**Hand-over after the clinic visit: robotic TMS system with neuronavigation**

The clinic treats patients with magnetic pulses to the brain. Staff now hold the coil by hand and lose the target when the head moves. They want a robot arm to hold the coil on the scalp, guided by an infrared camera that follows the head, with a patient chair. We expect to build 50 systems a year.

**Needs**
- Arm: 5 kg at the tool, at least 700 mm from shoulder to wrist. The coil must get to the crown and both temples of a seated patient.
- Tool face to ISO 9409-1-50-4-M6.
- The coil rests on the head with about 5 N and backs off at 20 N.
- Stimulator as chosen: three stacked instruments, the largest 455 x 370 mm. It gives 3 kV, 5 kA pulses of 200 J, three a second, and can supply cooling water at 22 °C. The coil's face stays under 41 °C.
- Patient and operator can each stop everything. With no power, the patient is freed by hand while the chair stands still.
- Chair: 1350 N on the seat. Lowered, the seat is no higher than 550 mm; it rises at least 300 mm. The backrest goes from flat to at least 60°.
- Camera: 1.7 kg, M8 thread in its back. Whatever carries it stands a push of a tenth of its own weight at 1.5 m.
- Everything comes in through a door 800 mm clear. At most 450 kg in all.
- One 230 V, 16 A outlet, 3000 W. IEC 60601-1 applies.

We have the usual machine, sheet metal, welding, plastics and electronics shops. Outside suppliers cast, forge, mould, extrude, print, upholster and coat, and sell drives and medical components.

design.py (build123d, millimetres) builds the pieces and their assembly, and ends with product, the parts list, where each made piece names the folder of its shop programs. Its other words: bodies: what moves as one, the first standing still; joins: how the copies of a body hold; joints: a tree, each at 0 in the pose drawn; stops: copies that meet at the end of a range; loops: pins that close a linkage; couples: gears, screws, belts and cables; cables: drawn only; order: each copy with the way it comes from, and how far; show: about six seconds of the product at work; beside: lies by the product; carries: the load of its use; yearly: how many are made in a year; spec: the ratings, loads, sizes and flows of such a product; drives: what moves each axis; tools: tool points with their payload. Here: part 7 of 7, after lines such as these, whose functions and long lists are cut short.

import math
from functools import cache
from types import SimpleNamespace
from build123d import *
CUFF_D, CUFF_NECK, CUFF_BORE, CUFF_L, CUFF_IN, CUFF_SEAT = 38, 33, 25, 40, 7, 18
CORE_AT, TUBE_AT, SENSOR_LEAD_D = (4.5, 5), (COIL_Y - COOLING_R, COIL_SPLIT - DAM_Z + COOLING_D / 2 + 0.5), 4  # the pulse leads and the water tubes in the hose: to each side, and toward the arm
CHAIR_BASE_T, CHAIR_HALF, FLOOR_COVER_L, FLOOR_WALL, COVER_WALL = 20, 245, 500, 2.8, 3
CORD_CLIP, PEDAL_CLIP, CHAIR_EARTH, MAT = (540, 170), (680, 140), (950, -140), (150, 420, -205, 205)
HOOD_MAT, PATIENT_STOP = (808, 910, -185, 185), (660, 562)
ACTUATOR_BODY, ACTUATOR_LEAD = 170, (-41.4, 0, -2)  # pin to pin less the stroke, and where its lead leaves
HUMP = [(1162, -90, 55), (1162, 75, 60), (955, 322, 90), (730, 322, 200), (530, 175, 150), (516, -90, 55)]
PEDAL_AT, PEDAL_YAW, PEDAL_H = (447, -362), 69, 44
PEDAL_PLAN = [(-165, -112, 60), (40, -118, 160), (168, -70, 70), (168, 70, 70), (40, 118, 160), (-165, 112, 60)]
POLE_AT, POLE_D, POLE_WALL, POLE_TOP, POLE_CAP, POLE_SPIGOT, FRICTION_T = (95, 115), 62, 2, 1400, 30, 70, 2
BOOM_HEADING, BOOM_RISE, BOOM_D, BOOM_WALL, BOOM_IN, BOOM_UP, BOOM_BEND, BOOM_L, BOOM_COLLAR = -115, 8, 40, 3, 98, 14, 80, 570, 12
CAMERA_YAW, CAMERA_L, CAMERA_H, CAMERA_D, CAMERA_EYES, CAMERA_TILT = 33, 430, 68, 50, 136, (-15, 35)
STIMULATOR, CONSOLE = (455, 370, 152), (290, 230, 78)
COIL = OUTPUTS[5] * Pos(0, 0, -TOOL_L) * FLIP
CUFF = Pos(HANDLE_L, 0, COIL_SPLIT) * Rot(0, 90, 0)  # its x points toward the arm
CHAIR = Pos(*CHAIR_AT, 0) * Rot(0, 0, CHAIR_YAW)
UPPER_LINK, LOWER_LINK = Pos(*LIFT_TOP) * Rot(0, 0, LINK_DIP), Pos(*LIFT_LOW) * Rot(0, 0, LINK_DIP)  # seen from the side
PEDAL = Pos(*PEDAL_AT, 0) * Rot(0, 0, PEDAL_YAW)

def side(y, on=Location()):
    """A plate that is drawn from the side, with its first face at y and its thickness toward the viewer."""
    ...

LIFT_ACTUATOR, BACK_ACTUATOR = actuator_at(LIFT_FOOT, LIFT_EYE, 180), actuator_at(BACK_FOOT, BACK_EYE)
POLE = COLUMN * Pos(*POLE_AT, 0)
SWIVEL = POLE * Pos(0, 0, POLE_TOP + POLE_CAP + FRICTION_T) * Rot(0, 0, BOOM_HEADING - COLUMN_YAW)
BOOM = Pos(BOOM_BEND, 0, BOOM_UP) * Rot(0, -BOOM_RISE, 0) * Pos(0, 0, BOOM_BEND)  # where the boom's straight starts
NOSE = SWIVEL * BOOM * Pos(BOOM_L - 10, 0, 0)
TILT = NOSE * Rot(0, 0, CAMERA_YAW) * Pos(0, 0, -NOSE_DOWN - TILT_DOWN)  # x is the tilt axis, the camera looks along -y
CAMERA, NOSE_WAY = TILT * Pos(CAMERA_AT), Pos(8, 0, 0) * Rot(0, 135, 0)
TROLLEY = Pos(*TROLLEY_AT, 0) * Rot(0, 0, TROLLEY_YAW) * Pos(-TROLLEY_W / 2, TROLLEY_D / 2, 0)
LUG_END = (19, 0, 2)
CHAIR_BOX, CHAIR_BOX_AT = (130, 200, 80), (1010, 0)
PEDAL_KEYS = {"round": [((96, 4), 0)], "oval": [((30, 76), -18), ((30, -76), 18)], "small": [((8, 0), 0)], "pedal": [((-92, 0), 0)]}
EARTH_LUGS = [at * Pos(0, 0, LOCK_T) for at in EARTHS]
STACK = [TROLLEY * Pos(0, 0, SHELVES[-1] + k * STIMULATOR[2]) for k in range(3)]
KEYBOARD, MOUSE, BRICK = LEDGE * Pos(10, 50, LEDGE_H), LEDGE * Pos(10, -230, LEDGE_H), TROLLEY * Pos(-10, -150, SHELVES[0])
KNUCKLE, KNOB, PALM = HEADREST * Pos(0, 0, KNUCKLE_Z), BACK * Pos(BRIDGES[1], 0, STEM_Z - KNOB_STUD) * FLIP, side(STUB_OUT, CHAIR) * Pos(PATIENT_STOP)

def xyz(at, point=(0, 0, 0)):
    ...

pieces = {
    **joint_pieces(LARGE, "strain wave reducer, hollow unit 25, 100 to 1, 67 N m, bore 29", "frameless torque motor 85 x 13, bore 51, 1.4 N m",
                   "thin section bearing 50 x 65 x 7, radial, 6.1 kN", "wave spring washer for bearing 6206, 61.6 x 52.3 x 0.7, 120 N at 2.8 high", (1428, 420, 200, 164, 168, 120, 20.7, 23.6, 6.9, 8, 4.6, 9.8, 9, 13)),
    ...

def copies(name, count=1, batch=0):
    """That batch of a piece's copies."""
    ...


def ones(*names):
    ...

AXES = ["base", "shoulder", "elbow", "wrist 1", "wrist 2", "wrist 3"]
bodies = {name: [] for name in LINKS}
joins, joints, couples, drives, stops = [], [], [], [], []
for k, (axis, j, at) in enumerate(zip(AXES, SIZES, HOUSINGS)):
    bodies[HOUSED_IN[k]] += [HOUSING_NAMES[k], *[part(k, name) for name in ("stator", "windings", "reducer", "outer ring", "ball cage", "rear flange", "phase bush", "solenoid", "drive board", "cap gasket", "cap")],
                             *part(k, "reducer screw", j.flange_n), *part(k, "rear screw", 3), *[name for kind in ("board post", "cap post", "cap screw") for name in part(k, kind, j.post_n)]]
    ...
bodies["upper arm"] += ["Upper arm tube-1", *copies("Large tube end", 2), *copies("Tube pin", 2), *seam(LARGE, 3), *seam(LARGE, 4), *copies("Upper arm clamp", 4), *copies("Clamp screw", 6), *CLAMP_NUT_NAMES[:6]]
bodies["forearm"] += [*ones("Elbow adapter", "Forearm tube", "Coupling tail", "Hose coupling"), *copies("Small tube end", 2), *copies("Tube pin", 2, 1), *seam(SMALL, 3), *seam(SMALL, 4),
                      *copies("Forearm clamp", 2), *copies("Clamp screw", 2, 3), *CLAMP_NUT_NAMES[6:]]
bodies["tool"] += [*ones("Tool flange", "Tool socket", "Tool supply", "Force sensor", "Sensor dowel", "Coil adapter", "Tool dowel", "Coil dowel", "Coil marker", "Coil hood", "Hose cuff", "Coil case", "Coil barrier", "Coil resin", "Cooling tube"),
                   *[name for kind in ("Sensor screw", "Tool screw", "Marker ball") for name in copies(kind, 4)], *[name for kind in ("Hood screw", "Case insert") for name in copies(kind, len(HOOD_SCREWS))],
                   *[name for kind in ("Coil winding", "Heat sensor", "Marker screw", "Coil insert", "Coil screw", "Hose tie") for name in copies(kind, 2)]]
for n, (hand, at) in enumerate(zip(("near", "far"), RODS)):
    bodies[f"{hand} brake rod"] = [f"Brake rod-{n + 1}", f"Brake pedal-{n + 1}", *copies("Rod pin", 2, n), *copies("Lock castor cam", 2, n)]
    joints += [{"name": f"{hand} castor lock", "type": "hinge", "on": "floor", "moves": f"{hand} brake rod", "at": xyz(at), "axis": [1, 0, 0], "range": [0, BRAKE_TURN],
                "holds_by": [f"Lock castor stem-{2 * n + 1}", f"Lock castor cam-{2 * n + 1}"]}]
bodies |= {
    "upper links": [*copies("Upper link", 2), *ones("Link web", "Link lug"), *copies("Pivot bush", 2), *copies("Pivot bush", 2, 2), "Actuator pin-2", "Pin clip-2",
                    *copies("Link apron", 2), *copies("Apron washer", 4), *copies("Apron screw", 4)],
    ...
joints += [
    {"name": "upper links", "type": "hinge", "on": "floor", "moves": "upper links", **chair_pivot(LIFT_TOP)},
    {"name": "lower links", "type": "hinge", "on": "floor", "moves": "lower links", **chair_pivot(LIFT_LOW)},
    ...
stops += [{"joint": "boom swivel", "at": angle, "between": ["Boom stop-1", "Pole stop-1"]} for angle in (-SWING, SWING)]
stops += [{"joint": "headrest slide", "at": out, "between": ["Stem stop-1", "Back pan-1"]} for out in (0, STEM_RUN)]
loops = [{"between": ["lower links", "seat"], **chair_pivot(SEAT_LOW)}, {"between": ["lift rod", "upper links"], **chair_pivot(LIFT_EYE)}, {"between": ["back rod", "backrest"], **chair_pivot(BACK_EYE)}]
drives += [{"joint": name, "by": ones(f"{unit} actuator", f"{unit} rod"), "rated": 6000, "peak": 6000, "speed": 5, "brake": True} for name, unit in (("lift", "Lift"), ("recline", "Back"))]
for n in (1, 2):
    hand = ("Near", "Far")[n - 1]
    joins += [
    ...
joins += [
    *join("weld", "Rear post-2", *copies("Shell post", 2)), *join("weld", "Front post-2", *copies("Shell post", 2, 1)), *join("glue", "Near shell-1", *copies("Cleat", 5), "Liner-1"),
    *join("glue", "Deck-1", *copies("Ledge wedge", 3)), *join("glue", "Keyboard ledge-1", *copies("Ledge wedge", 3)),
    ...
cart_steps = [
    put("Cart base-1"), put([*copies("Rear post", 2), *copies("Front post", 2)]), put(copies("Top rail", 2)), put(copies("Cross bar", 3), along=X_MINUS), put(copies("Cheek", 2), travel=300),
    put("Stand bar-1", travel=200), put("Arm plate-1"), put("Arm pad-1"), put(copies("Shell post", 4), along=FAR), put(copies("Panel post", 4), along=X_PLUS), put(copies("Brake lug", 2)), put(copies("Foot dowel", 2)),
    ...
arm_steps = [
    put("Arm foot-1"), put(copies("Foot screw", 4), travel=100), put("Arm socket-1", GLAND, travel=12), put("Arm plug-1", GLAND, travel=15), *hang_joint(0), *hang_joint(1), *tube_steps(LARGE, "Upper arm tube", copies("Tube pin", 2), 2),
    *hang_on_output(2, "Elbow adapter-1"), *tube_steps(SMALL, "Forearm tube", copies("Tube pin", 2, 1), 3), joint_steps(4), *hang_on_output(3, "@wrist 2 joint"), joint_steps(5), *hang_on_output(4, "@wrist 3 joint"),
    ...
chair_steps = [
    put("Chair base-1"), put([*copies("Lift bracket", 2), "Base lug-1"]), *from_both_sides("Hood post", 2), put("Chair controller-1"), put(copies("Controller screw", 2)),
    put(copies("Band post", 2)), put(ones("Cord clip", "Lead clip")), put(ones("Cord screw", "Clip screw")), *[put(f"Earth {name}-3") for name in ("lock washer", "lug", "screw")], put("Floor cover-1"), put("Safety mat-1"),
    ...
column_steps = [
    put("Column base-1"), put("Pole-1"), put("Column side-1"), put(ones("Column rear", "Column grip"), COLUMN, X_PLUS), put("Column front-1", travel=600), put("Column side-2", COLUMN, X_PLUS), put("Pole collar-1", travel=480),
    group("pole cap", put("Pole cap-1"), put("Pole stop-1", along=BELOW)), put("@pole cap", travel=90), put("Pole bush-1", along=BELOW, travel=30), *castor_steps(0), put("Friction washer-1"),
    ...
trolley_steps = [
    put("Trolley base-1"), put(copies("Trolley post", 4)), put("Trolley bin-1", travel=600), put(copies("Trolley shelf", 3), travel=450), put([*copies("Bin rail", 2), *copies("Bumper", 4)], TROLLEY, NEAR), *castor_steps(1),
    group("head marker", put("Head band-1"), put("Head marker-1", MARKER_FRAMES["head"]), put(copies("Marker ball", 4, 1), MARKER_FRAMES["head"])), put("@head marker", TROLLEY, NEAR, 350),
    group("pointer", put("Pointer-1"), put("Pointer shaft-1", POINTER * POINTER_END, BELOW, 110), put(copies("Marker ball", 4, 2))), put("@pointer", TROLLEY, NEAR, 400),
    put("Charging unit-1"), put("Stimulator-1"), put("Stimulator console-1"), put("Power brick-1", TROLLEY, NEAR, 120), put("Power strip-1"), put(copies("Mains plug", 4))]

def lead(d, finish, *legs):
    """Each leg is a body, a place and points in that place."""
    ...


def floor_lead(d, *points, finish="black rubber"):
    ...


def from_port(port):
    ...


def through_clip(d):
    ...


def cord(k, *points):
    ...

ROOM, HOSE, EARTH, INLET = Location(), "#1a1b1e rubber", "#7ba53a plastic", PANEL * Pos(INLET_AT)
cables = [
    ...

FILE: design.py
    lead(6, "black rubber", from_port(0), ("floor", ROOM, (60, 200, 290), (200, 330, 120), (420, 470, 3), (900, 560, 3), (1700, 520, 3)),
         ("floor", POLE, (-90, 0, 10), (-8, 0, 60), (0, 0, 95), (0, 0, 140), (0, 0, POLE_TOP - 150)), ("boom", SWIVEL, (0, 0, -BOOM_IN), (0, 0, BOOM_UP)), ("boom", SWIVEL * BOOM, (-50, 0, -17), (0, 0, 0), (60, 0, 0), (BOOM_L - 50, 0, 0), (BOOM_L - 14, 0, 2)),
         ("boom", NOSE * NOSE_WAY, (0, 0, 14), (0, 0, 40)), ("boom", TILT, (46, -28, 30), (54, -30, -8), (80, -30, -40)), ("camera", CAMERA, (20, 55, -96), (90, 30, -90), (94, 10, -56), (70, 0, -CAMERA_H / 2))),
    cord(3, (710, 330, 70), (900, 240, 4), xyz(CHAIR, (490, 330, 4)), xyz(CHAIR, (500, 250, 36)), xyz(CHAIR, (508, 190, 34)), *through_clip(7), xyz(CHAIR, (620, 170, 26)), xyz(CHAIR, (900, 160, 28)), xyz(CHAIR, (975, 135, 50)), xyz(CHAIR, (985, CHAIR_BOX[1] / 2, 60))),
    lead(16, "#77797a rubber", ("floor", PEDAL, (PEDAL_PLAN[2][0] - 6, 0, 16), (PEDAL_PLAN[2][0] + 30, 0, 16)), ("floor", ROOM, (600, -60, 20), (700, 130, 60), (800, 330, 70), (960, 400, 40)),
         ("floor", CHAIR, (470, 400, 9), (485, 250, 50), (505, 175, 52), (560, 140, 40)), ("floor", ROOM, *through_clip(16)),
         ("floor", CHAIR, (850, 138, 34), (915, 112, 40), (CHAIR_BOX_AT[0] - CHAIR_BOX[0] / 2, 80, 45))),
    lead(3, "black rubber", ("floor", CHAIR, (MAT[1], -160, CHAIR_BASE_T + FLOOR_WALL + 2), (520, -160, 25), (900, -160, 24), (990, -160, 40), (1040, -130, 60), (1040, -CHAIR_BOX[1] / 2, 62))),
    lead(3, "black rubber", ("floor", CHAIR, (HOOD_MAT[0], -60, HUMP[2][1] + 2), (796, -60, 320), (800, -60, 304), (860, -60, 260), (925, -60, 120), (CHAIR_BOX_AT[0] - CHAIR_BOX[0] / 2, -60, 80))),
    lead(3, "black rubber", ("floor", CHAIR, (CHAIR_BOX_AT[0] - CHAIR_BOX[0] / 2, 55, 85), (872, 60, 150), (838, 66, 255)), ("upper links", side(66, CHAIR) * UPPER_LINK, (-10, 44, 0), (-60, 42, 0), (-150, 40, 0), (-280, 40, 0), (-340, 42, 0), (-385, 60, 0)),
         ("seat", CHAIR, (450, 70, 282), (520, 80, 286), (535, 130, 288), (480, 265, 318), (430, 298, 400), (445, 302, 520), (560, 302, 548)), ("seat", PALM, (-50, -4, 17), (-20, 0, 18))),
    lead(3, EARTH, ("floor", CHAIR, (1000, -CHAIR_BOX[1] / 2, 45), (1000, -125, 40)), ("floor", EARTH_LUGS[2], (LUG_END[0] + 16, 0, 6), LUG_END)),
    *[lead(2, "black rubber", ("floor", PEDAL, (*spot, PEDAL_H - 3), (*spot, 26), (140, 0, 16), (PEDAL_PLAN[2][0] - 6, 0, 16))) for spots in PEDAL_KEYS.values() for spot, _ in spots],
    lead(5, "black rubber", ("floor", CHAIR, (CHAIR_BOX_AT[0] - CHAIR_BOX[0] / 2, -20, 70), (860, -10, 80)), ("lift actuator", LIFT_ACTUATOR, (ACTUATOR_LEAD[0], 0, -30), ACTUATOR_LEAD)),
    lead(5, "black rubber", ("floor", CHAIR, (CHAIR_BOX_AT[0] - CHAIR_BOX[0] / 2, 40, 80), (870, 50, 150), (835, 55, 255)), ("upper links", side(55, CHAIR) * UPPER_LINK, (-10, 44, 0), (-60, 42, 0), (-150, 40, 0), (-280, 40, 0), (-340, 42, 0), (-385, 60, 0)),
         ("seat", CHAIR, (440, 60, 290), (500, 58, 305), (560, 55, 300), (650, 30, 290)), ("back actuator", BACK_ACTUATOR, (ACTUATOR_LEAD[0], 0, -25), ACTUATOR_LEAD)),
    cord(1, (480, 400, 110), (520, 560, 4), (500, 900, 4), xyz(TROLLEY, (330, 250, 30)), xyz(TROLLEY, (160, 270, 500)), xyz(STACK[0], (150, 240, 50)), xyz(STACK[0], (150, STIMULATOR[1] / 2, 70))),
    cord(2, (500, 440, 130), (380, 540, 200), xyz(BRICK, (130, -110, 10)), xyz(BRICK, (110, -10, 18)), xyz(BRICK, (67.5, 0, 18))),
    floor_lead(4, xyz(BRICK, (-67.5, 0, 18)), xyz(BRICK, (-120, 60, 10)), xyz(TROLLEY, (-120, 200, 330)), xyz(TROLLEY, (-120, 250, 560)), xyz(STACK[2], (-100, 230, 10)), xyz(STACK[2], (-100, CONSOLE[1] / 2, 30))),
    *[lead(d, "black rubber", ("floor", STACK[k], (x, STIMULATOR[1] / 2, 80), (x, STIMULATOR[1] / 2 + 60, 130)), ("floor", STACK[k + 1], (x, back + 50, 30), (x, back, 40)))
      for k, d, x, back in ((0, 14, 0, STIMULATOR[1] / 2), (1, 6, 60, CONSOLE[1] / 2))]]

LIFTED, OVER_CROWN, OVER_NEAR, OVER_FAR = (-1, 14, -9, -5, 0, 1), (-14, 24, 3, -39, -4, -11), (-33, 0, 42, -83, 32, 13), (2, 15, 20, -70, -32, -9)
VISITS = [LIFTED, OVER_CROWN, (-14, 13, 5, -31, -4, -11), OVER_NEAR, (-29, -2, 33, -69, 32, 7), OVER_NEAR, OVER_FAR, (-2, 8, 17, -58, -32, -4), OVER_FAR, LIFTED, (0, 0, 0, 0, 0, 0)]
show = [{"move": {**dict(zip(AXES, angles)), "camera tilt": tilt}, "seconds": 0.6} for angles, tilt in zip(VISITS, (-8, 18, 18, 18, 18, 18, 10, 10, 10, 0, 0))]

product = {
    "name": "Robot-guided magnetic stimulation system", "yearly": 50, "pieces": pieces, "bodies": bodies, "joins": joins, "joints": joints, "stops": stops, "loops": loops, "couples": couples, "drives": drives,
    "tools": [{"on": "Force sensor-1", "at": xyz(COIL), "payload_kg": 5}], "cables": cables,
    "order": [*cart_steps, *arm_steps, *chair_steps, *column_steps, *trolley_steps], "show": show,
    "beside": [*ones("Foot control", "Round key", "Small key", "Tread", "Power strip"), *copies("Oval key", 2), *copies("Mains plug", 4)], "carries": [{"on": ["Seat cushion-1"], "newtons": 1350}],
    "spec": {"grams": 340000,
             "flows": [{"of": "water", "bar": 0.5, **{end: xyz(COIL * CUFF, (TUBE_AT[1], way * TUBE_AT[0], CUFF_SEAT - 2)) for end, way in (("in", 1), ("out", -1))}, "bore": 2.5}],  # round both windings
             "volts": 230, "watts": 3000, "mates": [["Force sensor-1", "PCD 50"], ["Arm foot-1", "PCD 132"], ["Monitor-1", "VESA 100"]]}}
